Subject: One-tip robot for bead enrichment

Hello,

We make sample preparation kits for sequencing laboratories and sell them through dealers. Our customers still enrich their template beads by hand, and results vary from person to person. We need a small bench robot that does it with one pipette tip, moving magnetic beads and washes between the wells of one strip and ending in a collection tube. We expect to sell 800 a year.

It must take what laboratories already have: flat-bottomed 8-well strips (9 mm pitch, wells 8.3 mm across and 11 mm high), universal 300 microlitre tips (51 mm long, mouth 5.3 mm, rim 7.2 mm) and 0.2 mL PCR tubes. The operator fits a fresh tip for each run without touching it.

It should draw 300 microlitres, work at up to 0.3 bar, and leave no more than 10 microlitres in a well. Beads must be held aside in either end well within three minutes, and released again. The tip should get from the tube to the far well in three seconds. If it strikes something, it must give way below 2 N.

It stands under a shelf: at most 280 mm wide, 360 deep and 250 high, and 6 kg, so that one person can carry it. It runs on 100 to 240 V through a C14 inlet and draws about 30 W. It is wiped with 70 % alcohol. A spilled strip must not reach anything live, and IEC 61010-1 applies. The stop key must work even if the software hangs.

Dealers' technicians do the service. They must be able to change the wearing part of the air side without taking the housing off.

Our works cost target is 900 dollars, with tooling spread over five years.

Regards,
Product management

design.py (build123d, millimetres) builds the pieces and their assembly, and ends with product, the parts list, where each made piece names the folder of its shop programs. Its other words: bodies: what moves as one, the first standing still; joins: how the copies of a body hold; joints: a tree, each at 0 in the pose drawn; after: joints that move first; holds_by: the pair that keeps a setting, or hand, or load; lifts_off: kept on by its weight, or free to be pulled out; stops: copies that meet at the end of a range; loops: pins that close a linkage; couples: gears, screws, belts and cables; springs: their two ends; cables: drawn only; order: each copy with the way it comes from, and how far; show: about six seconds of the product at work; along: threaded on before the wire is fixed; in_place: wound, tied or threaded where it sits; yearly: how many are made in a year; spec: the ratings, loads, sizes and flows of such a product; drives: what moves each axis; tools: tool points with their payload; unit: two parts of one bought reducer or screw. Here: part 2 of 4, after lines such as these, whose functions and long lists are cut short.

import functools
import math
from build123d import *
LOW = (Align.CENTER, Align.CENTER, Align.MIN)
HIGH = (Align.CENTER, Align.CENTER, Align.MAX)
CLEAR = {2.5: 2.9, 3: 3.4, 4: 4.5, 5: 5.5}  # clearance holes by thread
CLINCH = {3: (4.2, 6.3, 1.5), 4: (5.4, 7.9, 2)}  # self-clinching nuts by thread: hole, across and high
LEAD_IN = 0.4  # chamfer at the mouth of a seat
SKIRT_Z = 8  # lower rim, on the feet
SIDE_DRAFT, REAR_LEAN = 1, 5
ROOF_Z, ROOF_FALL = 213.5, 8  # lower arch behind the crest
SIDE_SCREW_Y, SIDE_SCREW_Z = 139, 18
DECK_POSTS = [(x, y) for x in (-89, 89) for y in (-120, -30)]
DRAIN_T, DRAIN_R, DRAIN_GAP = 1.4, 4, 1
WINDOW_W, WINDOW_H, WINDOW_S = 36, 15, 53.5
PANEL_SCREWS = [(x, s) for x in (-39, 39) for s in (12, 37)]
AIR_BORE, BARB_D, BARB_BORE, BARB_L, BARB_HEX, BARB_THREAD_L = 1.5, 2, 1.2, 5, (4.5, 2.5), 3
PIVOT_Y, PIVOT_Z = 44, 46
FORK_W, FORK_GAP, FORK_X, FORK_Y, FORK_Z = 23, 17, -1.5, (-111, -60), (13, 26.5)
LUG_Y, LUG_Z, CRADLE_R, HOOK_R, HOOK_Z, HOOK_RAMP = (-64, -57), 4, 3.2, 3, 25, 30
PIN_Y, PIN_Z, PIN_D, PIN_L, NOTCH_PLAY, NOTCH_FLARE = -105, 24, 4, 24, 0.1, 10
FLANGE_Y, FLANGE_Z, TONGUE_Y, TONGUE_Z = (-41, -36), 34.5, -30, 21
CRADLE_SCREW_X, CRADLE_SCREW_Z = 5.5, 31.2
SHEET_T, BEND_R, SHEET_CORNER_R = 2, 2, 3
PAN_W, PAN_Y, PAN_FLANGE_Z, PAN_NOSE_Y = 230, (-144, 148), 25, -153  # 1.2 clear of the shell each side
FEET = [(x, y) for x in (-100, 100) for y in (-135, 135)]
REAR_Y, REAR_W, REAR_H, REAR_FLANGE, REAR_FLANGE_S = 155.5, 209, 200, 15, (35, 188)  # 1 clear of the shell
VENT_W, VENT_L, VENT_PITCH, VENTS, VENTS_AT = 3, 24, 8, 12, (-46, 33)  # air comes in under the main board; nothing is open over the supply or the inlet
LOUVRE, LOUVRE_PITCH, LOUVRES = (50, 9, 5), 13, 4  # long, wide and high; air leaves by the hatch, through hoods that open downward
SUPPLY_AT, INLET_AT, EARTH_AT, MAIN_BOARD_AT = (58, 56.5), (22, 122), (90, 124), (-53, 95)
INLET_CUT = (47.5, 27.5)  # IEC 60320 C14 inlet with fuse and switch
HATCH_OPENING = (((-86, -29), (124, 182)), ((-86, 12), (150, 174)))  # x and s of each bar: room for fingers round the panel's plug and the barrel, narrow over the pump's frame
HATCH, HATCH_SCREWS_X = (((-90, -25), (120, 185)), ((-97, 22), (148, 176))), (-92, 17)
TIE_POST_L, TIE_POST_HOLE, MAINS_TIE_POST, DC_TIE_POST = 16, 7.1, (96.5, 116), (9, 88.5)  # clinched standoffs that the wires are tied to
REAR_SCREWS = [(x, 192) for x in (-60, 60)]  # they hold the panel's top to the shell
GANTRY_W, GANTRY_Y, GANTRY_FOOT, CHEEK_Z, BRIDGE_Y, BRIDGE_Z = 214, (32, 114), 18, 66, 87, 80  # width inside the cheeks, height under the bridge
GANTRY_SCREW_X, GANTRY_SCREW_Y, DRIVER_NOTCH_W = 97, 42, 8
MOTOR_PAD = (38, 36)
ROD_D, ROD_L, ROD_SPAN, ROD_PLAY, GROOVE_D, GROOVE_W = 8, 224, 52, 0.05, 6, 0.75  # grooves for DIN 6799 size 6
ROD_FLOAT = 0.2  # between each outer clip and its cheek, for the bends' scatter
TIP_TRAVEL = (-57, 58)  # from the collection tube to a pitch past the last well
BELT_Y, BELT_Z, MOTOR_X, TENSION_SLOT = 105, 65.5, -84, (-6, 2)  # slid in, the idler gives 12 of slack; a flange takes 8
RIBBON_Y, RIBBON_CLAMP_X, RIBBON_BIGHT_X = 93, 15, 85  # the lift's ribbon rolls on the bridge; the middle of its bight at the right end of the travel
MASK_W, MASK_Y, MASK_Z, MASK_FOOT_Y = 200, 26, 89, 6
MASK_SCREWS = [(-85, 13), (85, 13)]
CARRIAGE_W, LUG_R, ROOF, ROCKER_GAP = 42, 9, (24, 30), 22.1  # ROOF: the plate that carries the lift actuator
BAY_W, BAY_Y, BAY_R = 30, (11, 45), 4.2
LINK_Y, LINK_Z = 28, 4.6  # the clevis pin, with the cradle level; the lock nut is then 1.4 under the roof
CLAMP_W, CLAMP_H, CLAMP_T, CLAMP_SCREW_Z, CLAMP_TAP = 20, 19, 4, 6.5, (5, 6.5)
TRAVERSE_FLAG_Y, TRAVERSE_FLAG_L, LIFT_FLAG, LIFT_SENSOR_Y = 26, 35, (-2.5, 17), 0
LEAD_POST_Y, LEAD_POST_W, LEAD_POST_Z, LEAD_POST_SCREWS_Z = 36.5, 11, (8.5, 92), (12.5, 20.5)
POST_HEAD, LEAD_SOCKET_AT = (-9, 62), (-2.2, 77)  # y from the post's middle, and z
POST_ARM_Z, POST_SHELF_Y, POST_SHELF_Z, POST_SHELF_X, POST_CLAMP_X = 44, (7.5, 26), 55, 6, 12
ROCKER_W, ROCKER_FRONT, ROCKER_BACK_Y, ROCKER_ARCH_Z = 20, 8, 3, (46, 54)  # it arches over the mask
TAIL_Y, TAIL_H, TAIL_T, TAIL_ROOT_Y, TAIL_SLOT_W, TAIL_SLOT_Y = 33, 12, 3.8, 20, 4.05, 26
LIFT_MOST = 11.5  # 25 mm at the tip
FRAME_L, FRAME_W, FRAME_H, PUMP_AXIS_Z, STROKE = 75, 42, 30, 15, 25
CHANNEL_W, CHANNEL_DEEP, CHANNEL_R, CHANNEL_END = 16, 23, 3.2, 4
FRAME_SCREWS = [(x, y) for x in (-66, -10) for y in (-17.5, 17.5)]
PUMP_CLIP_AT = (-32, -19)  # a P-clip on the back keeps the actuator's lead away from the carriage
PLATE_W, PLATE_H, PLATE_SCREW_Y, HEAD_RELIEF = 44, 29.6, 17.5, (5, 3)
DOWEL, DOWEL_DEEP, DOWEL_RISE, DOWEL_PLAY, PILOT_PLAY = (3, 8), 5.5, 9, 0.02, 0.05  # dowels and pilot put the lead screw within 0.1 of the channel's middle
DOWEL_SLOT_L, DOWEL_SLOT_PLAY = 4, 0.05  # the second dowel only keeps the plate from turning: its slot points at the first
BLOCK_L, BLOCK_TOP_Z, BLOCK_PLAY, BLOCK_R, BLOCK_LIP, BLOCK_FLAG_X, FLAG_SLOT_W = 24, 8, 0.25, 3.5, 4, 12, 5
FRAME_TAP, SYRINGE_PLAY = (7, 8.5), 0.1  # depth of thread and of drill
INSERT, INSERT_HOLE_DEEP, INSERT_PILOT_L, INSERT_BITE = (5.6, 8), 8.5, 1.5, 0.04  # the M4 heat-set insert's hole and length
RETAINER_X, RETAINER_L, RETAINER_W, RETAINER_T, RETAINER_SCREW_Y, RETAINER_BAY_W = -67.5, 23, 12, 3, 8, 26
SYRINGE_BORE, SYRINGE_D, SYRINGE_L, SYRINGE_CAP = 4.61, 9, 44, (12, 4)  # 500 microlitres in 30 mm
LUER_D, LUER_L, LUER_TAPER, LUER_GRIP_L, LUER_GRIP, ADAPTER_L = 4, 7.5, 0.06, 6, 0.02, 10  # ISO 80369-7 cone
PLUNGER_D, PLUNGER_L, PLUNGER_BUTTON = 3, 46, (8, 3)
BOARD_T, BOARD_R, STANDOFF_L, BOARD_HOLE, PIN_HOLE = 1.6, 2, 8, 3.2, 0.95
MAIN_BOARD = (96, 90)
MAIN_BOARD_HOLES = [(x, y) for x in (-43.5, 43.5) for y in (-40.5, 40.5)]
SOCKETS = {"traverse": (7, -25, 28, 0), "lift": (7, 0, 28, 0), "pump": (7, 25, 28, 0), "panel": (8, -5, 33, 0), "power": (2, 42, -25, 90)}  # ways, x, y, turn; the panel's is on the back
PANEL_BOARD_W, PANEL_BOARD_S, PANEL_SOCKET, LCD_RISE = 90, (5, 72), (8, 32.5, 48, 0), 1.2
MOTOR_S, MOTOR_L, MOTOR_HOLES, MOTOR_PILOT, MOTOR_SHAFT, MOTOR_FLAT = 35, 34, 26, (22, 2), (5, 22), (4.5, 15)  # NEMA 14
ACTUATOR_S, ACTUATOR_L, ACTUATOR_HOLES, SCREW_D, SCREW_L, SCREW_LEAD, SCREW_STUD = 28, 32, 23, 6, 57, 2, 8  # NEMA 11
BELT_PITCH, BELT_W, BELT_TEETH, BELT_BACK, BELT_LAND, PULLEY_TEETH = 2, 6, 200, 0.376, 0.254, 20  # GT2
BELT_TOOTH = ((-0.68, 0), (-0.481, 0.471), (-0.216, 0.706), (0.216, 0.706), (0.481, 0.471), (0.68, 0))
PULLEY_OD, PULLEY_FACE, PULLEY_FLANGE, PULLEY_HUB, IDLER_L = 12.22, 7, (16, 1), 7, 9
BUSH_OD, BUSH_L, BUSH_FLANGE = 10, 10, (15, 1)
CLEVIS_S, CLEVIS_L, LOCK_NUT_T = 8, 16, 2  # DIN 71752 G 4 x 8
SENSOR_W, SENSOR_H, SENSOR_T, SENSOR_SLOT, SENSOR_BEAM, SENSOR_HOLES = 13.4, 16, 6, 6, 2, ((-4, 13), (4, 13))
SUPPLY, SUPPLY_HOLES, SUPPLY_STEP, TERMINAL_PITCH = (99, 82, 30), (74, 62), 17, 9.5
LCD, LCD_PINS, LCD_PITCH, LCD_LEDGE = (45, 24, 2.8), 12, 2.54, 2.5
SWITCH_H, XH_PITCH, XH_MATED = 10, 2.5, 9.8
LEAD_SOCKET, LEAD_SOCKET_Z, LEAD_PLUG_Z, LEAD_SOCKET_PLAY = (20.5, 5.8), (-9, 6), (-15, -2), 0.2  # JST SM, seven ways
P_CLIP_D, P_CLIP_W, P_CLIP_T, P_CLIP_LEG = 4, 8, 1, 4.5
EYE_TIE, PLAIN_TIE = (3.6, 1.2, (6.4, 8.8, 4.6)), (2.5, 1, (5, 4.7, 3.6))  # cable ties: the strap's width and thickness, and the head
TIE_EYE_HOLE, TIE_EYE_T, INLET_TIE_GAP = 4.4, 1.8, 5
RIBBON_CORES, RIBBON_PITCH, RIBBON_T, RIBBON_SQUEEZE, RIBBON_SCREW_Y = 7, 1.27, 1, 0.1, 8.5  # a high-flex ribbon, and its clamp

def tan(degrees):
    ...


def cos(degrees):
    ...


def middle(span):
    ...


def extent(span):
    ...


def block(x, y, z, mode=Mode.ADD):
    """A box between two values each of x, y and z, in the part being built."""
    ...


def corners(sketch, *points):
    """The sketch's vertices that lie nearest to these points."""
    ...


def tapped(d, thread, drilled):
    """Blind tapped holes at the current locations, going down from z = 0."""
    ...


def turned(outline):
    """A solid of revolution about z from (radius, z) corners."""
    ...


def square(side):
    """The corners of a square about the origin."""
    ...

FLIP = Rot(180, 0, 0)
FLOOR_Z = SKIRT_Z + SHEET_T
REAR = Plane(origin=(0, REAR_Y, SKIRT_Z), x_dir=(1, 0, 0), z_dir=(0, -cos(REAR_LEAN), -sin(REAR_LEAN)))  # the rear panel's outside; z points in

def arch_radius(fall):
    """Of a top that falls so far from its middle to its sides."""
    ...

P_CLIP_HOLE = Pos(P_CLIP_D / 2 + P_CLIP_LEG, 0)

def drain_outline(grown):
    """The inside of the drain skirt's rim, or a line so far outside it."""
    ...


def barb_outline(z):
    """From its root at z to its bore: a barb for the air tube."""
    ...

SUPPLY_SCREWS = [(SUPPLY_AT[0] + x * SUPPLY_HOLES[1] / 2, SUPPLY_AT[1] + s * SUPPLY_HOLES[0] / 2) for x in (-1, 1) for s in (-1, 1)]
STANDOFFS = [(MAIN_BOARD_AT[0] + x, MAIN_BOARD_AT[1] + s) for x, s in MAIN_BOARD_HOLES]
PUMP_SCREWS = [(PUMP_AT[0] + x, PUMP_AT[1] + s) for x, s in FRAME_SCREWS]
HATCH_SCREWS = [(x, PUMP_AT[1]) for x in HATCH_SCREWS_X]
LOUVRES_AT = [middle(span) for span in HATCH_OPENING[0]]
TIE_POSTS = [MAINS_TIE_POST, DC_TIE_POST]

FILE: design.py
def sheet_section(*middle_line):
    """A folded sheet seen along its bends."""
    with BuildSketch() as section:
        with BuildLine():
            FilletPolyline(*middle_line, radius=BEND_R + SHEET_T / 2)
        trace(line_width=SHEET_T)
    return section.sketch


def edges_at(part, *points):
    """The part's edges whose middles lie nearest to these points."""
    return [min(part.edges(), key=lambda e: (e.center() - Vector(p)).length) for p in points]


def hatch_outline(bars):
    """A tall bar over the panel's plug and the syringe's nose, and a long one along the syringe."""
    with BuildSketch() as outline:
        for x, s in bars:
            with Locations((middle(x), middle(s))):
                Rectangle(extent(x), extent(s))
        fillet(outline.vertices(), SHEET_CORNER_R)
    return outline.sketch


def make_chassis():
    """Floor and rear panel, each with two flanges, in one sheet; the floor is open under the drain skirt."""
    side, level, stiffener = (PAN_W - SHEET_T) / 2, SKIRT_Z + SHEET_T / 2, (REAR_W + SHEET_T) / 2 + BEND_R
    arch = arch_radius(ROOF_FALL)
    top = REAR.from_local_coords((0, REAR_H + 1, SHEET_T / 2))
    with BuildPart() as chassis:
        with BuildSketch(Plane.XZ.offset(-PAN_Y[1])):
            add(sheet_section((-side, PAN_FLANGE_Z), (-side, level), (side, level), (side, PAN_FLANGE_Z)))
        extrude(amount=extent(PAN_Y), dir=(0, -1, 0))
        with BuildSketch(Plane.YZ):
            add(sheet_section((PAN_NOSE_Y, level), (top.Y + (top.Z - level) * tan(REAR_LEAN), level), (top.Y, top.Z)))
        extrude(amount=REAR_W / 2, both=True)
        with BuildSketch(Plane(REAR.from_local_coords((0, REAR_FLANGE_S[0], 0)), x_dir=(1, 0, 0), z_dir=-REAR.y_dir)):
            add(sheet_section((-stiffener, REAR_FLANGE), (-stiffener, SHEET_T / 2), (stiffener, SHEET_T / 2), (stiffener, REAR_FLANGE)))
        extrude(amount=extent(REAR_FLANGE_S), dir=REAR.y_dir)
        with BuildSketch(REAR):  # the top edge follows the roof
            with Locations((0, REAR_H)):
                Rectangle(PAN_W, 2 * ROOF_FALL)
                Circle(arch, align=(Align.CENTER, Align.MAX), mode=Mode.SUBTRACT)
        extrude(amount=SHEET_T, mode=Mode.SUBTRACT)
        tips = [(side, y, PAN_FLANGE_Z) for y in PAN_Y] + [(REAR_W / 2, PAN_NOSE_Y, level)]
        tips += [REAR.from_local_coords(tip) for tip in ((REAR_W / 2, REAR_H - ROOF_FALL, SHEET_T / 2), *[(stiffener, s, REAR_FLANGE) for s in REAR_FLANGE_S])]
        fillet(edges_at(chassis, *[(way * x, y, z) for x, y, z in tips for way in (-1, 1)]), SHEET_CORNER_R)
        with BuildSketch(Plane.XY.offset(SKIRT_Z)):
            for places, d in ((FEET, CLINCH[3][0]), (DECK_POSTS, CLEAR[3]), (GANTRY_SCREWS + MASK_SCREWS, CLEAR[4])):
                with Locations(*places):
                    Circle(d / 2)
            add(drain_outline(DRAIN_T + DRAIN_GAP))
        extrude(amount=SHEET_T, mode=Mode.SUBTRACT)
        with BuildSketch(Plane.YZ):
            with Locations((SIDE_SCREW_Y, SIDE_SCREW_Z)):
                Circle(CLINCH[4][0] / 2)
        extrude(amount=PAN_W, both=True, mode=Mode.SUBTRACT)
        with BuildSketch(REAR):
            for places, d in ((SUPPLY_SCREWS + PUMP_SCREWS + STANDOFFS, CLEAR[3]), ([EARTH_AT], 4), (TIE_POSTS, TIE_POST_HOLE), (HATCH_SCREWS + REAR_SCREWS, CLINCH[3][0])):
                with Locations(*places):
                    Circle(d / 2)
            with Locations(INLET_AT):
                RectangleRounded(*INLET_CUT, 1)
            add(hatch_outline(HATCH_OPENING))
            with Locations(VENTS_AT), GridLocations(VENT_PITCH, 1, VENTS, 1):
                SlotOverall(VENT_L, VENT_W, rotation=90)
        extrude(amount=SHEET_T, mode=Mode.SUBTRACT)
    return chassis.part


def louvre_hood():
    """What a louvre tool raises out of z = 0, towards -z; it is cut along its lower edge and falls to the other three."""
    long, wide, high = LOUVRE
    with BuildPart() as hood:
        with BuildSketch(Plane.YZ):
            Polygon((-wide / 2, 0), (-wide / 2, -high), (wide / 2, 0), align=None)
        extrude(amount=long / 2, both=True)
        with BuildSketch(Plane.XZ):
            Polygon((-long / 2, 0), (high - long / 2, -high), (long / 2 - high, -high), (long / 2, 0), align=None)
        extrude(amount=wide, both=True, mode=Mode.INTERSECT)
    return hood.part


def make_hatch():
    """z = 0 is its outside."""
    hood = louvre_hood()
    with BuildPart() as hatch:
        with BuildSketch():
            add(hatch_outline(HATCH))
            with Locations(*HATCH_SCREWS):
                Circle(CLEAR[3] / 2, mode=Mode.SUBTRACT)
        extrude(amount=SHEET_T)
        for z, mode in ((0, Mode.ADD), (SHEET_T, Mode.SUBTRACT)):
            with Locations((*LOUVRES_AT, z)), GridLocations(1, LOUVRE_PITCH, 1, LOUVRES):
                add(hood, mode=mode)
    return hatch.part


def make_slot_mask():
    """The black screen behind the wall slot."""
    level, upright = FLOOR_Z + SHEET_T / 2, MASK_Y + SHEET_T / 2
    with BuildPart() as mask:
        with BuildSketch(Plane.YZ):
            add(sheet_section((MASK_FOOT_Y, level), (upright, level), (upright, MASK_Z)))
        extrude(amount=MASK_W / 2, both=True)
        fillet(edges_at(mask, *[(way * MASK_W / 2, y, z) for y, z in ((MASK_FOOT_Y, level), (upright, MASK_Z)) for way in (-1, 1)]), SHEET_CORNER_R)
        with BuildSketch(Plane.XY.offset(FLOOR_Z)):
            with Locations(*MASK_SCREWS):
                Circle(CLINCH[4][0] / 2)
        extrude(amount=SHEET_T, mode=Mode.SUBTRACT)
    return mask.part


# ---------------------------------------------------------------- traverse

PULLEY_R = PULLEY_TEETH * BELT_PITCH / (2 * math.pi)
BELT_SPAN = (BELT_TEETH - PULLEY_TEETH) * BELT_PITCH / 2
IDLER_X = MOTOR_X + BELT_SPAN
DRIVER_NOTCHES = [(-GANTRY_SCREW_X, BELT_Y - MOTOR_HOLES / 2), (GANTRY_SCREW_X, BELT_Y)]  # in the gantry's feet: under a screw of the motor, and under the idler's
GANTRY_SCREWS = [at for x, y in DRIVER_NOTCHES for at in ((x, GANTRY_SCREW_Y), (-x, y))]  # each rear one stands across from the other foot's notch
RODS_Y = (PIVOT_Y, PIVOT_Y + ROD_SPAN)
CARRIAGE_REACH = CARRIAGE_W / 2 + BUSH_FLANGE[1]
GROOVES = [(-GANTRY_W / 2 - SHEET_T - ROD_FLOAT, -1), (TIP_TRAVEL[0] - FORK_X - CARRIAGE_REACH, -1),
           (TIP_TRAVEL[1] - FORK_X + CARRIAGE_REACH, 1), (GANTRY_W / 2 + SHEET_T + ROD_FLOAT, 1)]  # the face that a clip bears with, and the way to its other face
TRAVERSE_SENSOR = Location(Plane(origin=(-GANTRY_W / 2, PIVOT_Y + TRAVERSE_FLAG_Y, PIVOT_Z - SENSOR_BEAM), x_dir=(0, 1, 0), z_dir=(1, 0, 0)))
BRIDGE_CLAMP, RIBBON_SCREW = Pos(RIBBON_CLAMP_X, RIBBON_Y, BRIDGE_Z + SHEET_T), Pos(0, RIBBON_SCREW_Y)


def make_gantry():
    """Two cheeks for the rods, on feet, and a bridge for the motor, the idler and the ribbon."""
    cheek, level, bridge = (GANTRY_W + SHEET_T) / 2, FLOOR_Z + SHEET_T / 2, BRIDGE_Z + SHEET_T / 2
    toe = cheek - GANTRY_FOOT - SHEET_T / 2
    with BuildPart() as gantry:
        with BuildSketch(Plane.XZ.offset(-GANTRY_Y[1])):
            add(sheet_section((-toe, level), (-cheek, level), (-cheek, bridge), (cheek, bridge), (cheek, level), (toe, level)))
        extrude(amount=extent(GANTRY_Y), dir=(0, -1, 0))
        with BuildSketch(Plane.YZ):
            with Locations((BRIDGE_Y, CHEEK_Z)):
                RectangleRounded(BRIDGE_Y, CHEEK_Z, SHEET_CORNER_R, align=(Align.MAX, Align.MIN))
            with Locations(*[(y, PIVOT_Z) for y in RODS_Y]):
                Circle((ROD_D + ROD_PLAY) / 2)
        extrude(amount=GANTRY_W, both=True, mode=Mode.SUBTRACT)
        fillet(edges_at(gantry, *[(way * x, y, z) for x, y, z in ((cheek, GANTRY_Y[0], CHEEK_Z), (toe, GANTRY_Y[0], level), (toe, GANTRY_Y[1], level)) for way in (-1, 1)]), SHEET_CORNER_R)
        with BuildSketch(Plane.XY.offset(BRIDGE_Z)):
            with Locations((MOTOR_X, BELT_Y)):
                RectangleRounded(*MOTOR_PAD, SHEET_CORNER_R)
        extrude(amount=SHEET_T)
        with BuildSketch(Plane.XY.offset(BRIDGE_Z)):
            with Locations((MOTOR_X, BELT_Y)):
                Circle(MOTOR_PILOT[0] / 2 + 0.1)
                with Locations(*square(MOTOR_HOLES)):
                    Circle(CLEAR[3] / 2)
            with Locations((IDLER_X + middle(TENSION_SLOT), BELT_Y)):
                SlotCenterToCenter(extent(TENSION_SLOT), CLEAR[5])
            with Locations((RIBBON_CLAMP_X, RIBBON_Y + RIBBON_SCREW_Y)):
                Circle(CLINCH[3][0] / 2)
        extrude(amount=SHEET_T, mode=Mode.SUBTRACT)
        with BuildSketch(Plane.XY.offset(FLOOR_Z)):
            with Locations(*GANTRY_SCREWS):
                Circle(CLINCH[4][0] / 2)
            with Locations(*[(x / 2, y) for x, y in DRIVER_NOTCHES]):
                SlotCenterToCenter(GANTRY_SCREW_X, DRIVER_NOTCH_W)
        extrude(amount=SHEET_T, mode=Mode.SUBTRACT)
        with Locations(*[TRAVERSE_SENSOR * Pos(*hole) for hole in SENSOR_HOLES]):
            Cylinder(CLINCH[3][0] / 2, SHEET_T, align=HIGH, mode=Mode.SUBTRACT)
    return gantry.part


def make_guide_rod():
    """Clips in the outer grooves hold it in the gantry; those in the inner ones stop the carriage."""
    with BuildPart() as rod:
        Cylinder(ROD_D / 2, ROD_L)
        chamfer(rod.edges().filter_by(GeomType.CIRCLE), LEAD_IN)
        for face, way in GROOVES:
            with BuildSketch(Plane.XY.offset(face)):
                Circle(ROD_D / 2)
                Circle(GROOVE_D / 2, mode=Mode.SUBTRACT)
            extrude(amount=way * GROOVE_W, mode=Mode.SUBTRACT)
    return rod.part


TOWER_Y = (ROCKER_BACK_Y / cos(LIFT_MOST) + ROOF[1] * tan(LIFT_MOST), BELT_Y - PIVOT_Y - PULLEY_R - BELT_BACK)  # the rocker's stop, and the belt's seat
CLAMP_SEAT = Pos(0, TOWER_Y[1], BELT_Z - PIVOT_Z) * Rot(-90, 0, 0)  # these in the carriage
LIFT_SENSOR = Location(Plane(origin=(CARRIAGE_W / 2, LIFT_SENSOR_Y, LIFT_FLAG[1]), x_dir=(0, 0, -1), z_dir=(1, 0, 0)))
LEAD_POST = Location(Plane(origin=(CARRIAGE_W / 2, LEAD_POST_Y, 0), x_dir=(0, 1, 0), z_dir=(1, 0, 0)))
LEAD_POST_SCREWS = [LEAD_POST * Pos(0, z) for z in LEAD_POST_SCREWS_Z]
POST_SOCKET = LEAD_POST * Pos(*LEAD_SOCKET_AT, SHEET_T) * Rot(0, 0, 90)
POST_CLAMP = Pos(POST_CLAMP_X, RIBBON_Y - PIVOT_Y, POST_SHELF_Z)
POST_CLAMP_HOLE = LEAD_POST.inverse() * POST_CLAMP * RIBBON_SCREW  # in the post


def carriage_side():
    """A lug for each rod and the tower between them."""
    rear = ROD_SPAN + LUG_R
    outline = [(-LUG_R, -LUG_R), (rear, -LUG_R), (rear, LUG_R), (TOWER_Y[1], LUG_R), (TOWER_Y[1], ROOF[1]), (TOWER_Y[0], ROOF[1]), (TOWER_Y[0], LUG_R), (-LUG_R, LUG_R)]
    with BuildSketch() as side:
        Polygon(*outline, align=None)
    return side.sketch


def carriage_bay():
    """From below: the gap for the rocker's hub, and the bay for its tail and the clevis."""
    with BuildSketch() as bay:
        with Locations((0, middle(BAY_Y))):
            RectangleRounded(BAY_W, extent(BAY_Y), BAY_R)
        RectangleRounded(ROCKER_GAP, 2 * (BAY_Y[0] + 3 * BAY_R), BAY_R)
    return bay.sketch


def make_carriage():
    with BuildPart() as carriage:
        with BuildSketch(Plane.YZ):
            add(carriage_side())
        extrude(amount=CARRIAGE_W / 2, both=True)
        with BuildSketch(Plane.XY.offset(-LUG_R)):
            add(carriage_bay())
        extrude(amount=LUG_R + ROOF[0], mode=Mode.SUBTRACT)
        with Locations(*[Pos(way * CARRIAGE_W / 2, y, 0) * Rot(0, way * 90, 0) for y in (0, ROD_SPAN) for way in (-1, 1)]):
            CounterSinkHole(BUSH_OD / 2, BUSH_OD / 2 + LEAD_IN, CARRIAGE_W / 2, 90)
        with Locations((0, LINK_Y, ROOF[1])):
            CounterBoreHole(SCREW_D / 2 + 0.3, MOTOR_PILOT[0] / 2 + 0.05, MOTOR_PILOT[1] + 0.2, extent(ROOF))
            with Locations(*square(ACTUATOR_HOLES)):
                Hole(CLEAR[2.5] / 2, extent(ROOF))
        wall = (CARRIAGE_W - BAY_W) / 2 + 1
        with Locations(Pos(-CARRIAGE_W / 2, TRAVERSE_FLAG_Y, 0) * Rot(0, -90, 0)):
            Cylinder(PIN_D / 2 - 0.01, wall, align=HIGH, mode=Mode.SUBTRACT)
        with Locations(*[LIFT_SENSOR * Pos(*hole) for hole in SENSOR_HOLES]):
            Cylinder(3 / 2, wall + 2, align=HIGH, mode=Mode.SUBTRACT)
        with Locations(*LEAD_POST_SCREWS):
            Cylinder(3 / 2, wall, align=HIGH, mode=Mode.SUBTRACT)
        with Locations(*[CLAMP_SEAT * Pos(0, way * CLAMP_SCREW_Z) for way in (-1, 1)]):
            tapped(3, *CLAMP_TAP)
    return carriage.part


def make_lead_post():
    """Its head holds the connector of the lift's leads; its shelf reaches over the bridge and holds the ribbon's moving end."""
    half, level, reach = LEAD_POST_W / 2, POST_SHELF_Z - SHEET_T / 2, POST_SHELF_X - CARRIAGE_W / 2
    (foot, top), (front, neck), root = LEAD_POST_Z, POST_HEAD, POST_SHELF_Z - SHEET_T - BEND_R
    outline = [(-half, foot), (half, foot), (half, POST_ARM_Z), (POST_SHELF_Y[1], POST_ARM_Z), (POST_SHELF_Y[1], root), (half, root), (half, top), (front, top), (front, neck), (-half, neck)]
    with BuildPart() as post:
        with BuildSketch() as blade:
            Polygon(*outline, align=None)
            fillet(corners(blade, *[outline[k] for k in (0, 1, 2, 3, 6, 7, 8)]), SHEET_CORNER_R)
            with Locations(*[(0, z) for z in LEAD_POST_SCREWS_Z]):
                Circle(CLEAR[3] / 2, mode=Mode.SUBTRACT)
            with Locations(LEAD_SOCKET_AT):
                Rectangle(LEAD_SOCKET[1] + 2 * LEAD_SOCKET_PLAY, LEAD_SOCKET[0] + 2 * LEAD_SOCKET_PLAY, mode=Mode.SUBTRACT)
        extrude(amount=SHEET_T)
        with BuildSketch(Plane.YZ.offset(POST_SHELF_Y[0])):
            add(sheet_section((root - 1, SHEET_T / 2), (level, SHEET_T / 2), (level, reach)))
        extrude(amount=extent(POST_SHELF_Y), dir=(1, 0, 0))
        fillet(edges_at(post, *[(y, level, reach) for y in POST_SHELF_Y]), SHEET_CORNER_R)
        with Locations(POST_CLAMP_HOLE):
            Cylinder(CLINCH[3][0] / 2, SHEET_T, align=HIGH, mode=Mode.SUBTRACT)
    return post.part


# ---------------------------------------------------------------- lift


def rocker_side():
    """From the cradle's seat over the mask, down to the hub and back to the tail."""
    front, inner = FLANGE_Y[1], FLANGE_Y[1] + ROCKER_FRONT
    low, high = LINK_Z - TAIL_H / 2, LINK_Z + TAIL_H / 2
    outline = [(front, TONGUE_Z), (inner, TONGUE_Z), (inner, ROCKER_ARCH_Z[0]), (-LUG_R, ROCKER_ARCH_Z[0]), (-LUG_R, -LUG_R), (ROCKER_BACK_Y, -LUG_R),
               (TAIL_Y, low), (TAIL_Y, high), (ROCKER_BACK_Y, high), (ROCKER_BACK_Y, ROCKER_ARCH_Z[1]), (front, ROCKER_ARCH_Z[1])]
    with BuildSketch() as side:
        Polygon(*outline, align=None)
        fillet(corners(side, *[outline[k] for k in (2, 3, 8, 10)]), CRADLE_R)
        fillet(corners(side, *[outline[k] for k in (4, 5, 9)]), LUG_R)
    return side.sketch


def tail_slot():
    with BuildSketch() as slot:
        with Locations((TAIL_Y, LINK_Z)):
            SlotCenterToCenter(2 * (TAIL_Y - TAIL_SLOT_Y), TAIL_SLOT_W)
    return slot.sketch


def make_rocker():
    with BuildPart() as rocker:
        with BuildSketch(Plane.YZ):
            add(rocker_side())
            add(tail_slot(), mode=Mode.SUBTRACT)
            with Locations(LIFT_FLAG):
                Circle(PIN_D / 2 - 0.01, mode=Mode.SUBTRACT)
        extrude(amount=ROCKER_W / 2, both=True)
        for way in (-1, 1):
            block(sorted((way * TAIL_T / 2, way * ROCKER_W)), (TAIL_ROOT_Y, TAIL_Y), (-LUG_R, LINK_Z + TAIL_H), Mode.SUBTRACT)
            with Locations(Pos(way * ROCKER_W / 2, 0, 0) * Rot(0, way * 90, 0)):
                CounterSinkHole(BUSH_OD / 2, BUSH_OD / 2 + LEAD_IN, ROCKER_W / 2, 90)
            with Locations(Pos(way * CRADLE_SCREW_X, FLANGE_Y[1], CRADLE_SCREW_Z) * Rot(90, 0, 0)):
                Cylinder(3 / 2, ROCKER_FRONT, align=HIGH, mode=Mode.SUBTRACT)
    return rocker.part


# ---------------------------------------------------------------- pump

CHANNEL_L = LOCK_NUT_T + BLOCK_L + STROKE
SYRINGE_X = -CHANNEL_L - CHANNEL_END  # the barrel's open end
FLAG_X = (BLOCK_FLAG_X - CHANNEL_L, BLOCK_FLAG_X - CHANNEL_L + STROKE)
PUMP_SENSOR = Pos(FLAG_X[0] + SENSOR_BEAM + 1, 0, FRAME_H) * Rot(0, 0, 90)  # in the frame; the pump homes towards empty, and breaks its beam 3 before the stop
PUMP_CLIP_SEAT = Pos(*PUMP_CLIP_AT, FRAME_H) * Rot(0, 0, 90)
FRAME_END = Pos(0, 0, PUMP_AXIS_Z) * Rot(0, 90, 0)
DOWELS = [(-DOWEL_RISE, way * PLATE_SCREW_Y) for way in (-1, 1)]  # on the frame's end
RETAINER_Z = PUMP_AXIS_Z - SYRINGE_D / 2 - SYRINGE_PLAY  # it shuts the glass in without squeezing it


def frame_pockets():
    """The frame's pockets, each with its depth from the open face."""
    with BuildSketch() as channel:
        RectangleRounded(2 * CHANNEL_L, CHANNEL_W, CHANNEL_R)
    with BuildSketch() as bay:
        with Locations((-FRAME_L, 0)):
            RectangleRounded(2 * (FRAME_L - CHANNEL_L + CHANNEL_END), RETAINER_BAY_W, CHANNEL_R)
    with BuildSketch() as bed:
        with Locations((middle((-FRAME_L, -CHANNEL_L)), 0)):
            SlotCenterToCenter(FRAME_L - CHANNEL_L + SYRINGE_D, SYRINGE_D + SYRINGE_PLAY)
    with BuildSketch() as groove:
        with Locations((SYRINGE_X - SYRINGE_CAP[1] / 2, 0)):
            SlotCenterToCenter(SYRINGE_CAP[0], SYRINGE_CAP[1] + SYRINGE_PLAY, rotation=90)
    return [(channel.sketch, CHANNEL_DEEP), (bay.sketch, RETAINER_Z), (bed.sketch, PUMP_AXIS_Z + SYRINGE_D / 2), (groove.sketch, PUMP_AXIS_Z + SYRINGE_CAP[0] / 2 + 0.2)]


def flag_slot():
    with BuildSketch() as slot:
        with Locations((middle(FLAG_X), 0)):
            SlotCenterToCenter(STROKE + 1, FLAG_SLOT_W)
    return slot.sketch


def make_pump_frame():
    with BuildPart() as frame:
        block((-FRAME_L, 0), (-FRAME_W / 2, FRAME_W / 2), (0, FRAME_H))
        for pocket, depth in frame_pockets():
            extrude(pocket, amount=depth, mode=Mode.SUBTRACT)
        extrude(flag_slot(), amount=FRAME_H, mode=Mode.SUBTRACT)
        with Locations(*[Pos(*p) * FLIP for p in FRAME_SCREWS], *[Pos(RETAINER_X, way * RETAINER_SCREW_Y, RETAINER_Z) * FLIP for way in (-1, 1)],
                       *[FRAME_END * Pos(0, way * PLATE_SCREW_Y) for way in (-1, 1)], PUMP_CLIP_SEAT * P_CLIP_HOLE):
            tapped(3, *FRAME_TAP)
        with Locations(*[FRAME_END * Pos(*p) for p in square(ACTUATOR_HOLES)]):  # room for the heads of the actuator's screws
            Cylinder(HEAD_RELIEF[0] / 2, HEAD_RELIEF[1], align=HIGH, mode=Mode.SUBTRACT)
        with Locations(*[FRAME_END * Pos(*p) for p in DOWELS]):
            Cylinder(DOWEL[0] / 2 - 0.01, DOWEL_DEEP, align=HIGH, mode=Mode.SUBTRACT)
        with Locations(*[PUMP_SENSOR * Pos(*hole) for hole in SENSOR_HOLES]):
            Cylinder(3 / 2, FRAME_H - CHANNEL_DEEP, align=HIGH, mode=Mode.SUBTRACT)
    return frame.part


def dowel_slot():
    with BuildSketch() as slot:
        with Locations(DOWELS[1]):
            SlotOverall(DOWEL_SLOT_L, DOWEL[0] + DOWEL_SLOT_PLAY, rotation=90)
    return slot.sketch

def make_motor_plate():
    with BuildPart() as plate:
        with BuildSketch():
            RectangleRounded(PLATE_H, PLATE_W, 2)
            Circle((MOTOR_PILOT[0] + PILOT_PLAY) / 2, mode=Mode.SUBTRACT)
            with Locations(DOWELS[0]):
                Circle((DOWEL[0] + DOWEL_PLAY) / 2, mode=Mode.SUBTRACT)
            add(dowel_slot(), mode=Mode.SUBTRACT)
            with Locations(*square(ACTUATOR_HOLES)):
                Circle(CLEAR[2.5] / 2, mode=Mode.SUBTRACT)
            with GridLocations(1, 2 * PLATE_SCREW_Y, 1, 2):
                Circle(CLEAR[3] / 2, mode=Mode.SUBTRACT)
        extrude(amount=SHEET_T)
    return plate.part


def block_outline():
    with BuildSketch() as outline:
        with Locations((BLOCK_L / 2, 0)):
            RectangleRounded(BLOCK_L, CHANNEL_W - 2 * BLOCK_PLAY, BLOCK_R)
    return outline.sketch


def block_slots():
    """A slot across for the plunger's button and one along for its rod, each with its floor over the axis."""
    with BuildSketch() as across:
        with Locations((BLOCK_LIP + PLUNGER_BUTTON[1] / 2, 0)):
            SlotCenterToCenter(CHANNEL_W + PLUNGER_D, PLUNGER_BUTTON[1] + SYRINGE_PLAY, rotation=90)
    with BuildSketch() as along:
        with Locations((BLOCK_LIP / 2 - 1, 0)):
            SlotCenterToCenter(BLOCK_LIP + 2, PLUNGER_D + 0.4)
    return [(across.sketch, PLUNGER_BUTTON[0] / 2 + 0.2), (along.sketch, PLUNGER_D / 2 + 0.2)]


def make_coupling_block():
    """It joins the lead screw to the plunger and keeps the screw from turning; z = 0 is their axis."""
    top, bottom = BLOCK_TOP_Z - PUMP_AXIS_Z, CHANNEL_DEEP - BLOCK_PLAY - PUMP_AXIS_Z
    with BuildPart() as coupling:
        with BuildSketch(Plane.XY.offset(top)):
            add(block_outline())
            with Locations((BLOCK_FLAG_X, 0)):
                Circle(PIN_D / 2, mode=Mode.SUBTRACT)
        extrude(amount=bottom - top)
        for slot, floor in block_slots():
            with BuildSketch(Plane.XY.offset(top)):
                add(slot)
            extrude(amount=floor - top, mode=Mode.SUBTRACT)
        with Locations(Pos(BLOCK_L, 0, 0) * Rot(0, 90, 0)):
            Cylinder(INSERT[0] / 2, INSERT_HOLE_DEEP, align=HIGH, mode=Mode.SUBTRACT)
    return coupling.part


def make_syringe_retainer():
    with BuildPart() as retainer:
        with BuildSketch():
            RectangleRounded(RETAINER_W, RETAINER_L, 2)
            with GridLocations(1, 2 * RETAINER_SCREW_Y, 1, 2):
                Circle(CLEAR[3] / 2, mode=Mode.SUBTRACT)
        extrude(amount=RETAINER_T)
    return retainer.part


# ---------------------------------------------------------------- boards

LCD_S = WINDOW_S + LCD_LEDGE / 2
LCD_PIN_S = LCD_S + (LCD[1] + LCD_PITCH) / 2


def socket_seat(ways, x, y, turn):
    return Pos(x, y, BOARD_T) * Rot(0, 0, turn)


def make_main_board():
    with BuildPart() as board:
        with BuildSketch():
            RectangleRounded(*MAIN_BOARD, BOARD_R)
            with Locations(*MAIN_BOARD_HOLES):
                Circle(BOARD_HOLE / 2, mode=Mode.SUBTRACT)
            for ways, x, y, turn in SOCKETS.values():
                with Locations(Pos(x, y) * Rot(0, 0, turn)), GridLocations(XH_PITCH, 1, ways, 1):
                    Circle(PIN_HOLE / 2, mode=Mode.SUBTRACT)
        extrude(amount=BOARD_T)
    return board.part


def make_panel_board():
    with BuildPart() as board:
        with BuildSketch():
            with Locations((0, middle(PANEL_BOARD_S))):
                RectangleRounded(PANEL_BOARD_W, extent(PANEL_BOARD_S), BOARD_R)
            with Locations(*PANEL_SCREWS):
                Circle(BOARD_HOLE / 2, mode=Mode.SUBTRACT)
            with Locations((0, LCD_PIN_S)), GridLocations(LCD_PITCH, 1, LCD_PINS, 1):
                Circle(PIN_HOLE / 2, mode=Mode.SUBTRACT)
            with Locations(PANEL_SOCKET[1:3]), GridLocations(XH_PITCH, 1, PANEL_SOCKET[0], 1):
                Circle(PIN_HOLE / 2, mode=Mode.SUBTRACT)
        extrude(amount=BOARD_T)
    return board.part


# ---------------------------------------------------------------- bought drive parts


def stepper_slab(side, top, tall):
    """A length of a stepper's square body."""
    with BuildPart() as slab:
        with Locations((0, 0, top)):
            Box(side, side, tall, align=HIGH)
        chamfer(slab.edges().filter_by(Axis.Z), side / 9)
    return slab.part


def stepper_caps(side, length, holes, thread, bore):
    """The end caps: z = 0 is the flange, and the leads leave at -y."""
    with BuildPart() as caps:
        add(stepper_slab(side, 0, 7))
        add(stepper_slab(side, 8 - length, 8))
        Cylinder(MOTOR_PILOT[0] / 2, MOTOR_PILOT[1], align=LOW)
        Cylinder(bore / 2, 3 * length, mode=Mode.SUBTRACT)
        with Locations(*square(holes)):
            Cylinder(thread / 2, 4.5, align=HIGH, mode=Mode.SUBTRACT)
    return caps.part


def stepper_stator(side, length):
    with BuildPart() as stator:
        add(stepper_slab(side, -7, length - 15))
        Cylinder(0.3 * side + 0.15, 3 * length, mode=Mode.SUBTRACT)
    return stator.part


def make_motor_rotor():
    with BuildPart() as rotor:
        with Locations((0, 0, 1 - MOTOR_L)):
            Cylinder(MOTOR_SHAFT[0] / 2, MOTOR_L - 1 + MOTOR_SHAFT[1], align=LOW)
        chamfer(rotor.edges().sort_by(Axis.Z)[-1], 0.3)
        with Locations((0, 0, -7.05)):
            Cylinder(0.3 * MOTOR_S, MOTOR_L - 15.1, align=HIGH)
        block((-3, 3), (MOTOR_FLAT[0] - MOTOR_SHAFT[0] / 2, 3), (MOTOR_SHAFT[1] - MOTOR_FLAT[1], MOTOR_SHAFT[1]), Mode.SUBTRACT)
    return rotor.part


def make_actuator_rotor():
    """The rotor is the lead screw's nut."""
    with BuildPart() as rotor:
        with Locations((0, 0, MOTOR_PILOT[1] - 0.5)):
            Cylinder(3.3, ACTUATOR_L + 1, align=HIGH)
        with Locations((0, 0, -7.05)):
            Cylinder(0.3 * ACTUATOR_S, ACTUATOR_L - 15.1, align=HIGH)
        Cylinder(SCREW_D / 2 + 0.03, 3 * ACTUATOR_L, mode=Mode.SUBTRACT)
    return rotor.part


def make_lead_screw():
    with BuildPart() as screw:
        Cylinder(SCREW_D / 2, SCREW_L, align=HIGH)
        Cylinder(4 / 2, SCREW_STUD, align=LOW)
        chamfer([screw.edges().sort_by(Axis.Z)[k] for k in (0, -1)], LEAD_IN)
    return screw.part


def make_clevis():
    """With its pin, along x through the origin."""
    with BuildPart() as clevis:
        block((-CLEVIS_S / 2, CLEVIS_S / 2), (-CLEVIS_S / 2, CLEVIS_S / 2), (-5, 10))
        chamfer(clevis.edges().filter_by(Axis.X).group_by(Axis.Z)[0], 1.5)
        Cylinder(CLEVIS_S / 2, CLEVIS_L, align=LOW)
        block((-2, 2), (-CLEVIS_S, CLEVIS_S), (-5, 8), Mode.SUBTRACT)
        with Locations((0, 0, CLEVIS_L)):
            Cylinder(4 / 2, CLEVIS_L - 8, align=HIGH, mode=Mode.SUBTRACT)
        Cylinder(PIN_D / 2, CLEVIS_S + 3, rotation=(0, 90, 0))
    return clevis.part


def toothed_wheel(bore):
    """Twenty teeth between two flanges, about z = 0."""
    with BuildSketch() as groove:
        Polygon((0.3, 0.65), (-0.75, 0.56), (-0.75, -0.56), (0.3, -0.65), align=None)
        fillet(groove.vertices().sort_by(Axis.X)[:2], 0.5)
    with BuildPart() as wheel:
        with BuildSketch():
            Circle(PULLEY_OD / 2)
            with PolarLocations(PULLEY_OD / 2, PULLEY_TEETH):
                add(groove.sketch, mode=Mode.SUBTRACT)
        extrude(amount=PULLEY_FACE / 2, both=True)
        with Locations(*[(0, 0, way * (PULLEY_FACE + PULLEY_FLANGE[1]) / 2) for way in (-1, 1)]):
            Cylinder(PULLEY_FLANGE[0] / 2, PULLEY_FLANGE[1])
        Cylinder(bore / 2, 2 * PULLEY_FACE, mode=Mode.SUBTRACT)
    return wheel.part


PULLEY_SCREWS = [Pos(0, 0, -PULLEY_FACE / 2 - PULLEY_FLANGE[1] - PULLEY_HUB / 2) * Rot(0, 0, turn) * Pos(seat + 5, 0, 0) * Rot(0, 90, 0)
                 for turn, seat in ((0, MOTOR_SHAFT[0] / 2), (90, MOTOR_FLAT[0] - MOTOR_SHAFT[0] / 2))]  # one on the shaft's round, one on its flat


def make_pulley():
    with BuildPart() as pulley:
        add(toothed_wheel(MOTOR_SHAFT[0]))
        with BuildSketch(Plane.XY.offset(-PULLEY_FACE / 2 - PULLEY_FLANGE[1])):
            Circle(PULLEY_FLANGE[0] / 2)
            Circle(MOTOR_SHAFT[0] / 2, mode=Mode.SUBTRACT)
        extrude(amount=-PULLEY_HUB)
        with Locations(*PULLEY_SCREWS):
            Cylinder(3 / 2, 12, mode=Mode.SUBTRACT)
    return pulley.part


def make_idler_bearing():
    """The inner rings of the idler's two ball bearings; they stand proud of the wheel."""
    end = IDLER_L / 2
    return turned([(2.5, -end), (3.4, -end), (3.4, -2), (4, -2), (4, 2), (3.4, 2), (3.4, end), (2.5, end)])


def make_idler_wheel():
    with BuildPart() as wheel:
        add(toothed_wheel(6.9))
        Cylinder(4.05, 4.1, mode=Mode.SUBTRACT)
        Cylinder(PULLEY_FLANGE[0], IDLER_L - 0.5, mode=Mode.INTERSECT)
    return wheel.part


def belt_point(s, h):
    """The point that lies s along the belt, clockwise from the back of the pulley, and h outside the pitch line."""
    half = BELT_TEETH * BELT_PITCH / 2
    if s >= half:
        x, y = belt_point(s - half, h)
        return BELT_SPAN - x, -y
    turn = max(s - BELT_SPAN, 0) / PULLEY_R
    return min(s, BELT_SPAN) + (PULLEY_R + h) * math.sin(turn), (PULLEY_R + h) * math.cos(turn)


def make_belt():
    teeth = [belt_point((k + 0.5) * BELT_PITCH + along, -BELT_LAND - depth) for k in range(BELT_TEETH) for along, depth in BELT_TOOTH]
    with BuildSketch() as back:
        with Locations((BELT_SPAN / 2, 0)):
            SlotCenterToCenter(BELT_SPAN, 2 * (PULLEY_R + BELT_BACK))
    with BuildPart() as belt:
        extrude(Face(back.wire(), [Wire.make_polygon(teeth)]).translate((0, 0, -BELT_W / 2)), amount=BELT_W, dir=(0, 0, 1))
    return belt.part


def make_belt_clamp():
    """Its ribs mesh with the belt; z = 0 seats on the carriage."""
    land = BELT_BACK + BELT_LAND
    with BuildPart() as clamp:
        Box(CLAMP_W, CLAMP_H, CLAMP_T, align=LOW)
        Box(CLAMP_W, BELT_W + 0.4, land, align=LOW, mode=Mode.SUBTRACT)
        with BuildSketch(Plane.XZ):
            with GridLocations(BELT_PITCH, 1, CLAMP_W // BELT_PITCH + 1, 1):
                Polygon(*[(along, land + depth) for along, depth in BELT_TOOTH[::-1]], align=None)
        extrude(amount=BELT_W / 2 + 0.2, both=True, mode=Mode.SUBTRACT)
        with GridLocations(1, 2 * CLAMP_SCREW_Z, 1, 2):
            Cylinder(CLEAR[3] / 2, CLAMP_T, align=LOW, mode=Mode.SUBTRACT)
    return clamp.part


def make_bush():
    """Drawn with the bore that it has once pressed in."""
    bore, outer, end = (ROD_D + ROD_PLAY) / 2, BUSH_OD / 2, BUSH_FLANGE[1] - BUSH_L
    return turned([(bore, end), (outer - 0.45, end), (outer, end + 0.8), (outer, 0), (BUSH_FLANGE[0] / 2, 0), (BUSH_FLANGE[0] / 2, BUSH_FLANGE[1]),
                   (bore + 0.3, BUSH_FLANGE[1]), (bore, BUSH_FLANGE[1] - 0.3)])


def make_syringe_barrel():
    """z = 0 is the open end, and the Luer cone points up."""
    bore, outer, nose = SYRINGE_BORE / 2, SYRINGE_D / 2, SYRINGE_L + LUER_L
    return turned([(bore, 0), (SYRINGE_CAP[0] / 2, 0), (SYRINGE_CAP[0] / 2, SYRINGE_CAP[1]), (outer, SYRINGE_CAP[1]), (outer, SYRINGE_L),
                   ((LUER_D + LUER_L * LUER_TAPER) / 2, SYRINGE_L), (LUER_D / 2, nose), (BARB_BORE / 2, nose), (BARB_BORE / 2, SYRINGE_L - 5), (bore, SYRINGE_L - 5)])


def make_luer_adapter():
    """z = 0 is the mouth of its socket, which grips the syringe's cone."""
    mouth, floor = [(LUER_D + (LUER_GRIP_L - z) * LUER_TAPER) / 2 - LUER_GRIP for z in (0, LUER_L)]
    return turned([(mouth, 0), (3.9, 0), (3.9, 1), (3.2, 1), (3.2, ADAPTER_L), *barb_outline(ADAPTER_L), (BARB_BORE / 2, LUER_L), (floor, LUER_L)])


def make_plunger():
    """z = 0 is the button's shoulder."""
    rod, seal, button = PLUNGER_D / 2, SYRINGE_BORE / 2, PLUNGER_BUTTON[0] / 2
    return turned([(0, -PLUNGER_BUTTON[1]), (button, -PLUNGER_BUTTON[1]), (button, 0), (rod, 0), (rod, PLUNGER_L - 5), (seal, PLUNGER_L - 5), (seal, PLUNGER_L), (0, PLUNGER_L)])


def make_slot_sensor():
    """It lies on z = 0 with its mouth at y = 0; the lead leaves at +y."""
    with BuildPart() as sensor:
        block((-SENSOR_W / 2, SENSOR_W / 2), (0, SENSOR_H), (0, SENSOR_T))
        block((-SENSOR_SLOT / 2, SENSOR_SLOT / 2), (0, SENSOR_SLOT), (0, SENSOR_T), Mode.SUBTRACT)
        with Locations(*SENSOR_HOLES):
            Cylinder(3.2 / 2, SENSOR_T, align=LOW, mode=Mode.SUBTRACT)
    return sensor.part


# ---------------------------------------------------------------- bought electrical parts

TERMINALS = [(SUPPLY[0] / 2 - SUPPLY_STEP / 2, 3 - SUPPLY[1] / 2 + (k + 0.5) * TERMINAL_PITCH, SUPPLY[2] - 13) for k in range(5)]  # L, N, earth, 0 V, 24 V
INLET_TABS = {"L": (-7, -15.5), "N": (7, -15.5), "earth": (0, -11.5), "L in": (-4, 10.5), "N in": (4, 10.5), "L out": (-4, 17.5), "N out": (4, 17.5)}
INLET_DEEP, INLET_TAB_L, INLET_SWITCH_Y = 24, 8, 14
INLET_BODY = (INLET_CUT[1] - 0.4, INLET_CUT[0] - 0.4, 2.3)
BOOT_Z, BOOT_T, BOOT_STRETCH, BOOT_MOUTH = (-45, -10), 1, 0.75, (14, 12)


def make_power_supply():
    length, width, height = SUPPLY
    edge = length / 2 - SUPPLY_STEP
    with BuildPart() as supply:
        block((-length / 2, edge), (-width / 2, width / 2), (0, height))
        block((edge, length / 2), (-width / 2, width / 2), (0, 3.5))
        with Locations(*[(x - 1, y, 0) for x, y, z in TERMINALS]):
            Box(SUPPLY_STEP - 2, TERMINAL_PITCH, TERMINALS[0][2], align=LOW)
            with GridLocations(1, TERMINAL_PITCH, 1, 2):
                Box(SUPPLY_STEP - 2, 1.5, height - 5, align=LOW)
        with Locations(*TERMINALS):
            Cylinder(3.3, 2.5, align=LOW)
        with Locations((-SUPPLY_STEP / 2, 0, height)), GridLocations(8, 8, 8, 8):
            Cylinder(2.5, 2, mode=Mode.SUBTRACT)
        with GridLocations(*SUPPLY_HOLES, 2, 2):
            Cylinder(3 / 2, 3, align=LOW, mode=Mode.SUBTRACT)
    return supply.part


def make_terminal_cover():
    across = (TERMINALS[0][1] - TERMINAL_PITCH / 2 - 0.75, TERMINALS[-1][1] + TERMINAL_PITCH / 2 + 0.75)
    end, top = SUPPLY[0] / 2, SUPPLY[2] - 0.5
    with BuildPart() as cover:
        block((end - SUPPLY_STEP, end), across, (top - 1.2, top))
        block((end - 1.2, end), across, (top - 7, top))
    return cover.part


def make_inlet():
    """z = 0 seats on the panel's outside; the switch lies at +y."""
    with BuildPart() as inlet:
        with BuildSketch():
            RectangleRounded(31, 51.5, 2)
        extrude(amount=3)
        with BuildSketch():
            RectangleRounded(*INLET_BODY)
        extrude(amount=-INLET_DEEP)
        with BuildSketch(Plane.XY.offset(3)):  # IEC 60320 C14
            with Locations((0, -13.5)):
                Polygon((-12.3, -8.3), (12.3, -8.3), (12.3, 3.3), (7.3, 8.3), (-7.3, 8.3), (-12.3, 3.3), align=None)
        extrude(amount=-16.5, mode=Mode.SUBTRACT)
        with Locations(*[(*INLET_TABS[pole], -14) for pole in ("L", "N", "earth")]):
            Box(2, 4, 15.5, align=LOW)
        with Locations(*[(*tab, -INLET_DEEP) for tab in INLET_TABS.values()]):
            Box(0.8, 4.8, INLET_TAB_L, align=HIGH)
        with Locations((0, INLET_SWITCH_Y, 3)):
            Box(19.2, 13, 9, align=HIGH, mode=Mode.SUBTRACT)
        with BuildSketch(Plane.XZ):  # snaps
            for way in (-1, 1):
                Polygon(*[(way * (INLET_CUT[1] / 2 + x), -SHEET_T - z) for x, z in ((-0.5, 0.1), (0.7, 0.1), (-0.5, 7))[::-way]], align=None)
        extrude(amount=4, both=True)
        with BuildSketch(Plane.XY.offset(3)):  # fuse drawer
            Rectangle(24, 8)
            Rectangle(23, 7, mode=Mode.SUBTRACT)
        extrude(amount=-1.5, mode=Mode.SUBTRACT)
    return inlet.part


def make_inlet_rocker():
    with BuildPart() as rocker:
        with BuildSketch(Plane.XZ):
            Polygon((-8.2, -3), (8.2, -3), (8.8, 3.2), (0, 1.8), (-8.8, 3.2), align=None)
        extrude(amount=6.3, both=True)
        Cylinder(1, 13, rotation=(90, 0, 0))
    return rocker.part


def make_inlet_boot():
    """It is stretched over the inlet's back and covers the live tabs; the wires leave at -y."""
    with BuildPart() as boot:
        with BuildSketch(Plane.XY.offset(BOOT_Z[0])):
            RectangleRounded(INLET_BODY[0] + 2 * BOOT_T, INLET_BODY[1] + 2 * BOOT_T, INLET_BODY[2] + BOOT_T)
        extrude(amount=extent(BOOT_Z))
        with BuildSketch(Plane.XY.offset(BOOT_Z[0] + BOOT_T)):
            RectangleRounded(*INLET_BODY)
        extrude(amount=-BOOT_Z[0] - BOOT_T - INLET_DEEP, mode=Mode.SUBTRACT)
        with BuildSketch(Plane.XY.offset(-INLET_DEEP)):  # its collar, at the size that it has before it is stretched
            RectangleRounded(INLET_BODY[0] - 2 * BOOT_STRETCH, INLET_BODY[1] - 2 * BOOT_STRETCH, INLET_BODY[2] - BOOT_STRETCH)
        extrude(amount=INLET_DEEP, mode=Mode.SUBTRACT)
        with Locations((0, -INLET_BODY[1] / 2, BOOT_Z[0] + BOOT_T)):
            Box(BOOT_MOUTH[0], 4 * BOOT_T, BOOT_MOUTH[1], align=LOW, mode=Mode.SUBTRACT)
    return boot.part


RING_T, RING_BARREL, RING_L = 0.75, 3.3, 17


def make_ring_terminal():
    with BuildPart() as terminal:
        with BuildSketch():
            Circle(4)
            Rectangle(7, 2.8, align=(Align.MIN, Align.CENTER))
            Circle(4.3 / 2, mode=Mode.SUBTRACT)
        extrude(amount=RING_T)
        with BuildSketch(Plane.YZ.offset(6.5)):
            with Locations((0, RING_BARREL / 2)):
                Circle(4.3 / 2)
                Circle(RING_BARREL / 2 - RING_T, mode=Mode.SUBTRACT)
        extrude(amount=RING_L - 6.5)
    return terminal.part


def socket_housing(ways):
    """JST XH; the two slots in its wall key the plug."""
    span = (ways - 1) * XH_PITCH
    with BuildPart() as socket:
        block((-span / 2 - 2.45, span / 2 + 2.45), (-3.4, 2.35), (0, 7))
        block((-span / 2 - 1.6, span / 2 + 1.6), (-2.6, 1.5), (2.05, 7), Mode.SUBTRACT)
        with Locations((0, 1.5, 3)), GridLocations(span, 1, 2, 1):
            Box(1.2, 2, 4, align=LOW, mode=Mode.SUBTRACT)
    return socket.part


def make_socket(ways):
    """Top entry."""
    with BuildPart() as socket:
        add(socket_housing(ways))
        with GridLocations(XH_PITCH, 1, ways, 1):
            Cylinder(0.4, 3.4, align=HIGH)
    return socket.part


SIDE_ENTRY = Pos(0, -2.2, 3.4) * Rot(90, 0, 0)  # the housing of a side socket, from its pins


def make_side_socket(ways):
    """Side entry; its mouth faces -y."""
    with BuildPart() as socket:
        with Locations(SIDE_ENTRY):
            add(socket_housing(ways))
        with GridLocations(XH_PITCH, 1, ways, 1):
            Cylinder(0.4, 6.8)
            with Locations((0, 0.4, 3.4)):
                Box(0.8, 3, 0.6, align=(Align.CENTER, Align.MAX, Align.CENTER))
        with GridLocations((ways - 1) * XH_PITCH + 3.7, 1, 2, 1):
            Box(1.2, 4.6, 4.5, align=LOW)
    return socket.part


def make_plug(ways):
    span = (ways - 1) * XH_PITCH
    with BuildPart() as plug:
        block((-span / 2 - 1.62, span / 2 + 1.62), (-2.62, 1.52), (2.05, XH_MATED))  # it grips in the socket
        block((-span / 2 - 2.4, span / 2 + 2.4), (-2.6, 1.5), (XH_MATED - 1, XH_MATED))
        with Locations((0, 1.5, 3.5)), GridLocations(span, 1, 2, 1):
            Box(1, 1.4, 5, align=LOW)
    return plug.part


def make_lead_socket():
    """It snaps into the lead post; z = 0 seats on the sheet, and the plug comes in from below."""
    long, wide = LEAD_SOCKET
    with BuildPart() as socket:
        block((-long / 2, long / 2), (-wide / 2, wide / 2), LEAD_SOCKET_Z)
        Box(long + 3, wide, 1.2, align=LOW)
        with BuildSketch(Plane.XZ):  # snaps
            for way in (-1, 1):
                Polygon(*[(way * (long / 2 + LEAD_SOCKET_PLAY + x), -SHEET_T - z) for x, z in ((-0.5, 0.1), (0.6, 0.1), (-0.5, 5))[::-way]], align=None)
        extrude(amount=1.5, both=True)
        block((1 - long / 2, long / 2 - 1), (0.8 - wide / 2, wide / 2 - 0.8), LEAD_PLUG_Z, Mode.SUBTRACT)
    return socket.part


def make_lead_plug():
    long, wide = LEAD_SOCKET
    with BuildPart() as plug:
        block((0.98 - long / 2, long / 2 - 0.98), (0.78 - wide / 2, wide / 2 - 0.78), LEAD_PLUG_Z)  # it grips in the socket
        block((-long / 2, long / 2), (-wide / 2, wide / 2), (LEAD_PLUG_Z[0], LEAD_SOCKET_Z[0] - 1))
    return plug.part


def make_lcd_glass():
    with BuildPart() as glass:
        Box(*LCD, align=LOW)
        block((-LCD[0], LCD[0]), (LCD[1] / 2 - LCD_LEDGE, LCD[1]), (1.3, LCD[2]), Mode.SUBTRACT)
    return glass.part


def make_lcd_pins():
    edge, leg = LCD[1] / 2, (LCD[1] + LCD_PITCH) / 2
    with BuildPart() as pins:
        with BuildSketch(Plane.YZ):
            Polygon((edge - 1.5, 1.3), (edge, 1.3), (edge, 0), (edge - 1.5, 0), (edge - 1.5, -0.3), (leg - 0.15, -0.3), (leg - 0.15, -7), (leg + 0.15, -7),
                    (leg + 0.15, 1.6), (edge - 1.5, 1.6), align=None)
        clip = extrude(amount=0.3, both=True, mode=Mode.PRIVATE)
        with GridLocations(LCD_PITCH, 1, LCD_PINS, 1):
            add(clip)
    return pins.part


def make_display_pad():
    with BuildPart() as pad:
        Box(LCD[0] - 5, 6, LCD_RISE, align=HIGH)
    return pad.part


def make_switch_body():
    with BuildPart() as body:
        Box(6, 6, 3.5, align=LOW)
        with GridLocations(1, 4.5, 1, 2):
            Box(9, 0.7, 0.3, align=LOW)
        with Locations((0, 0, 2.45)):
            Cylinder(1.8, 2, align=LOW, mode=Mode.SUBTRACT)
    return body.part


def make_switch_button():
    return turned([(0, 2.7), (1.75, 2.7), (1.75, SWITCH_H - 0.15), (1.6, SWITCH_H), (0, SWITCH_H)])


def make_p_clip():
    """A nylon P-clip, closed: the lead runs along y over the origin."""
    outer, hole = P_CLIP_D / 2 + P_CLIP_T, P_CLIP_HOLE.position.X
    with BuildPart() as clip:
        with BuildSketch(Plane.XZ):
            with Locations((0, outer)):
                Circle(outer)
            Rectangle(hole + P_CLIP_W / 2, 2 * P_CLIP_T, align=(Align.MIN, Align.MIN))
            with Locations((0, outer)):
                Circle(P_CLIP_D / 2, mode=Mode.SUBTRACT)
        extrude(amount=P_CLIP_W / 2, both=True)
        fillet(clip.edges().filter_by(Axis.Z).group_by(Axis.X)[-1], 3)
        with Locations((hole, 0)):
            Cylinder(CLEAR[3] / 2, 2 * P_CLIP_T, align=LOW, mode=Mode.SUBTRACT)
    return clip.part


RIBBON_CLAMP_H = 2 * P_CLIP_T + RIBBON_T - RIBBON_SQUEEZE


def make_ribbon_clamp():
    """A nylon flat-cable clamp, closed: the ribbon runs along x over the origin."""
    half = RIBBON_CORES * RIBBON_PITCH / 2 + RIBBON_SQUEEZE
    with BuildPart() as clamp:
        block((-P_CLIP_W / 2, P_CLIP_W / 2), (-half - P_CLIP_T, RIBBON_SCREW_Y + P_CLIP_W / 2), (0, RIBBON_CLAMP_H))
        fillet(clamp.edges().filter_by(Axis.Z).group_by(Axis.Y)[-1], 3)
        fillet(clamp.edges().filter_by(Axis.X).group_by(Axis.Y)[0], P_CLIP_T)
        block((-P_CLIP_W, P_CLIP_W), (-half, half), (P_CLIP_T, RIBBON_CLAMP_H - P_CLIP_T), Mode.SUBTRACT)
        with Locations(RIBBON_SCREW):
            Cylinder(CLEAR[3] / 2, RIBBON_CLAMP_H, align=LOW, mode=Mode.SUBTRACT)
    return clamp.part


def tie_eye(bundle):
    """Where a tie's screw eye seats, from the middle of its bundle."""
    wide, thick, (long, across, high) = EYE_TIE
    return Pos(-(bundle + thick + long) / 2, 0, -bundle / 2 - high - TIE_EYE_HOLE) * Rot(0, 90, 0)


def cable_tie(bundle, wide, thick, head, eye=False):
    """Closed round wires that run along y, with its tail cut off."""
    r, (long, across, high) = bundle / 2, head
    with BuildPart() as tie:
        with Locations((-r - thick / 2, 0, -r - high / 2)):
            Box(*head)
            fillet(tie.edges().filter_by(Axis.Z), long / 5)
            fillet(tie.faces().sort_by(Axis.Z)[0].edges(), thick / 3)
            Box(2 * thick, wide + 0.6, high, mode=Mode.SUBTRACT)  # the slot, and the tail in it
            Box(thick, wide, high)
        with BuildSketch(Plane.XZ):
            Circle(r + thick)
            Rectangle(r + thick, r + thick, align=(Align.MAX, Align.MAX))
            Circle(r, mode=Mode.SUBTRACT)
            Rectangle(r, r, align=(Align.MAX, Align.MAX), mode=Mode.SUBTRACT)
        extrude(amount=wide / 2, both=True)
        if eye:
            with BuildSketch(Plane(tie_eye(bundle))):
                Circle(TIE_EYE_HOLE)
                Rectangle(TIE_EYE_HOLE + 1, 1.4 * TIE_EYE_HOLE, align=(Align.MAX, Align.CENTER))
                Circle(TIE_EYE_HOLE / 2, mode=Mode.SUBTRACT)
            extrude(amount=TIE_EYE_T)
    return tie.part


# ---------------------------------------------------------------- standard parts

PAN_HEADS = {2.9: (5.5, 2.4), 3: (5.6, 2.4), 4: (8, 3.1)}  # across and high
CAP_HEADS = {2.5: (4.5, 2.5, 2), 3: (5.5, 3, 2.5), 5: (8.5, 5, 4)}  # across, high and key
WASHERS = {3: (3.2, 7, 0.5), 4: (4.3, 8, 0.6), 5: (5.3, 10, 1)}  # bore, across and thick; the M4 one is serrated
NUTS = {3: (5.5, 2.4, 4), 4: (7, 3.2, 5), 5: (8, 4.7, 6.2)}  # across flats, high, and high with a nylon insert
FOOT_SEAT = 2.2


@functools.cache
def pan_screw(d, length):
    head, high = PAN_HEADS[d]
    with BuildPart() as screw:
        Cylinder(head / 2, high, align=LOW)
        fillet(screw.edges().sort_by(Axis.Z)[-1], high / 2)
        Cylinder(d / 2, length, align=HIGH)
        chamfer(screw.edges().sort_by(Axis.Z)[0], d / 10)
        with Locations((0, 0, high)), PolarLocations(0, 2, angular_range=180):
            Box(d, d / 5, high / 2, align=HIGH, mode=Mode.SUBTRACT)
    return screw.part


def socket_screw(outline, top, key):
    with BuildPart() as screw:
        add(turned(outline))
        with BuildSketch(Plane.XY.offset(top)):
            RegularPolygon(key / 2, 6, major_radius=False)
        extrude(amount=-0.7 * key, mode=Mode.SUBTRACT)
    return screw.part


def shank(d, length):
    return [(0, -length), (0.4 * d, -length), (d / 2, d / 10 - length)]


@functools.cache
def cap_screw(d, length):
    head, high, key = CAP_HEADS[d]
    return socket_screw(shank(d, length) + [(d / 2, 0), (head / 2, 0), (head / 2, high - 0.3), (head / 2 - 0.3, high), (0, high)], high, key)


def ring(bore, across, high):
    """A washer, spacer or sleeve standing on z = 0."""
    return turned([(bore / 2, 0), (across / 2, 0), (across / 2, high), (bore / 2, high)])


def dowel(d, length):
    return turned([(0, 0), (0.4 * d, 0), (d / 2, d / 10), (d / 2, length - d / 10), (0.4 * d, length), (0, length)])


@functools.cache
def hex_nut(d, flats, high):
    with BuildPart() as nut:
        with BuildSketch():
            RegularPolygon(flats / 2, 6, major_radius=False)
            Circle(d / 2, mode=Mode.SUBTRACT)
        extrude(amount=high)
    return nut.part
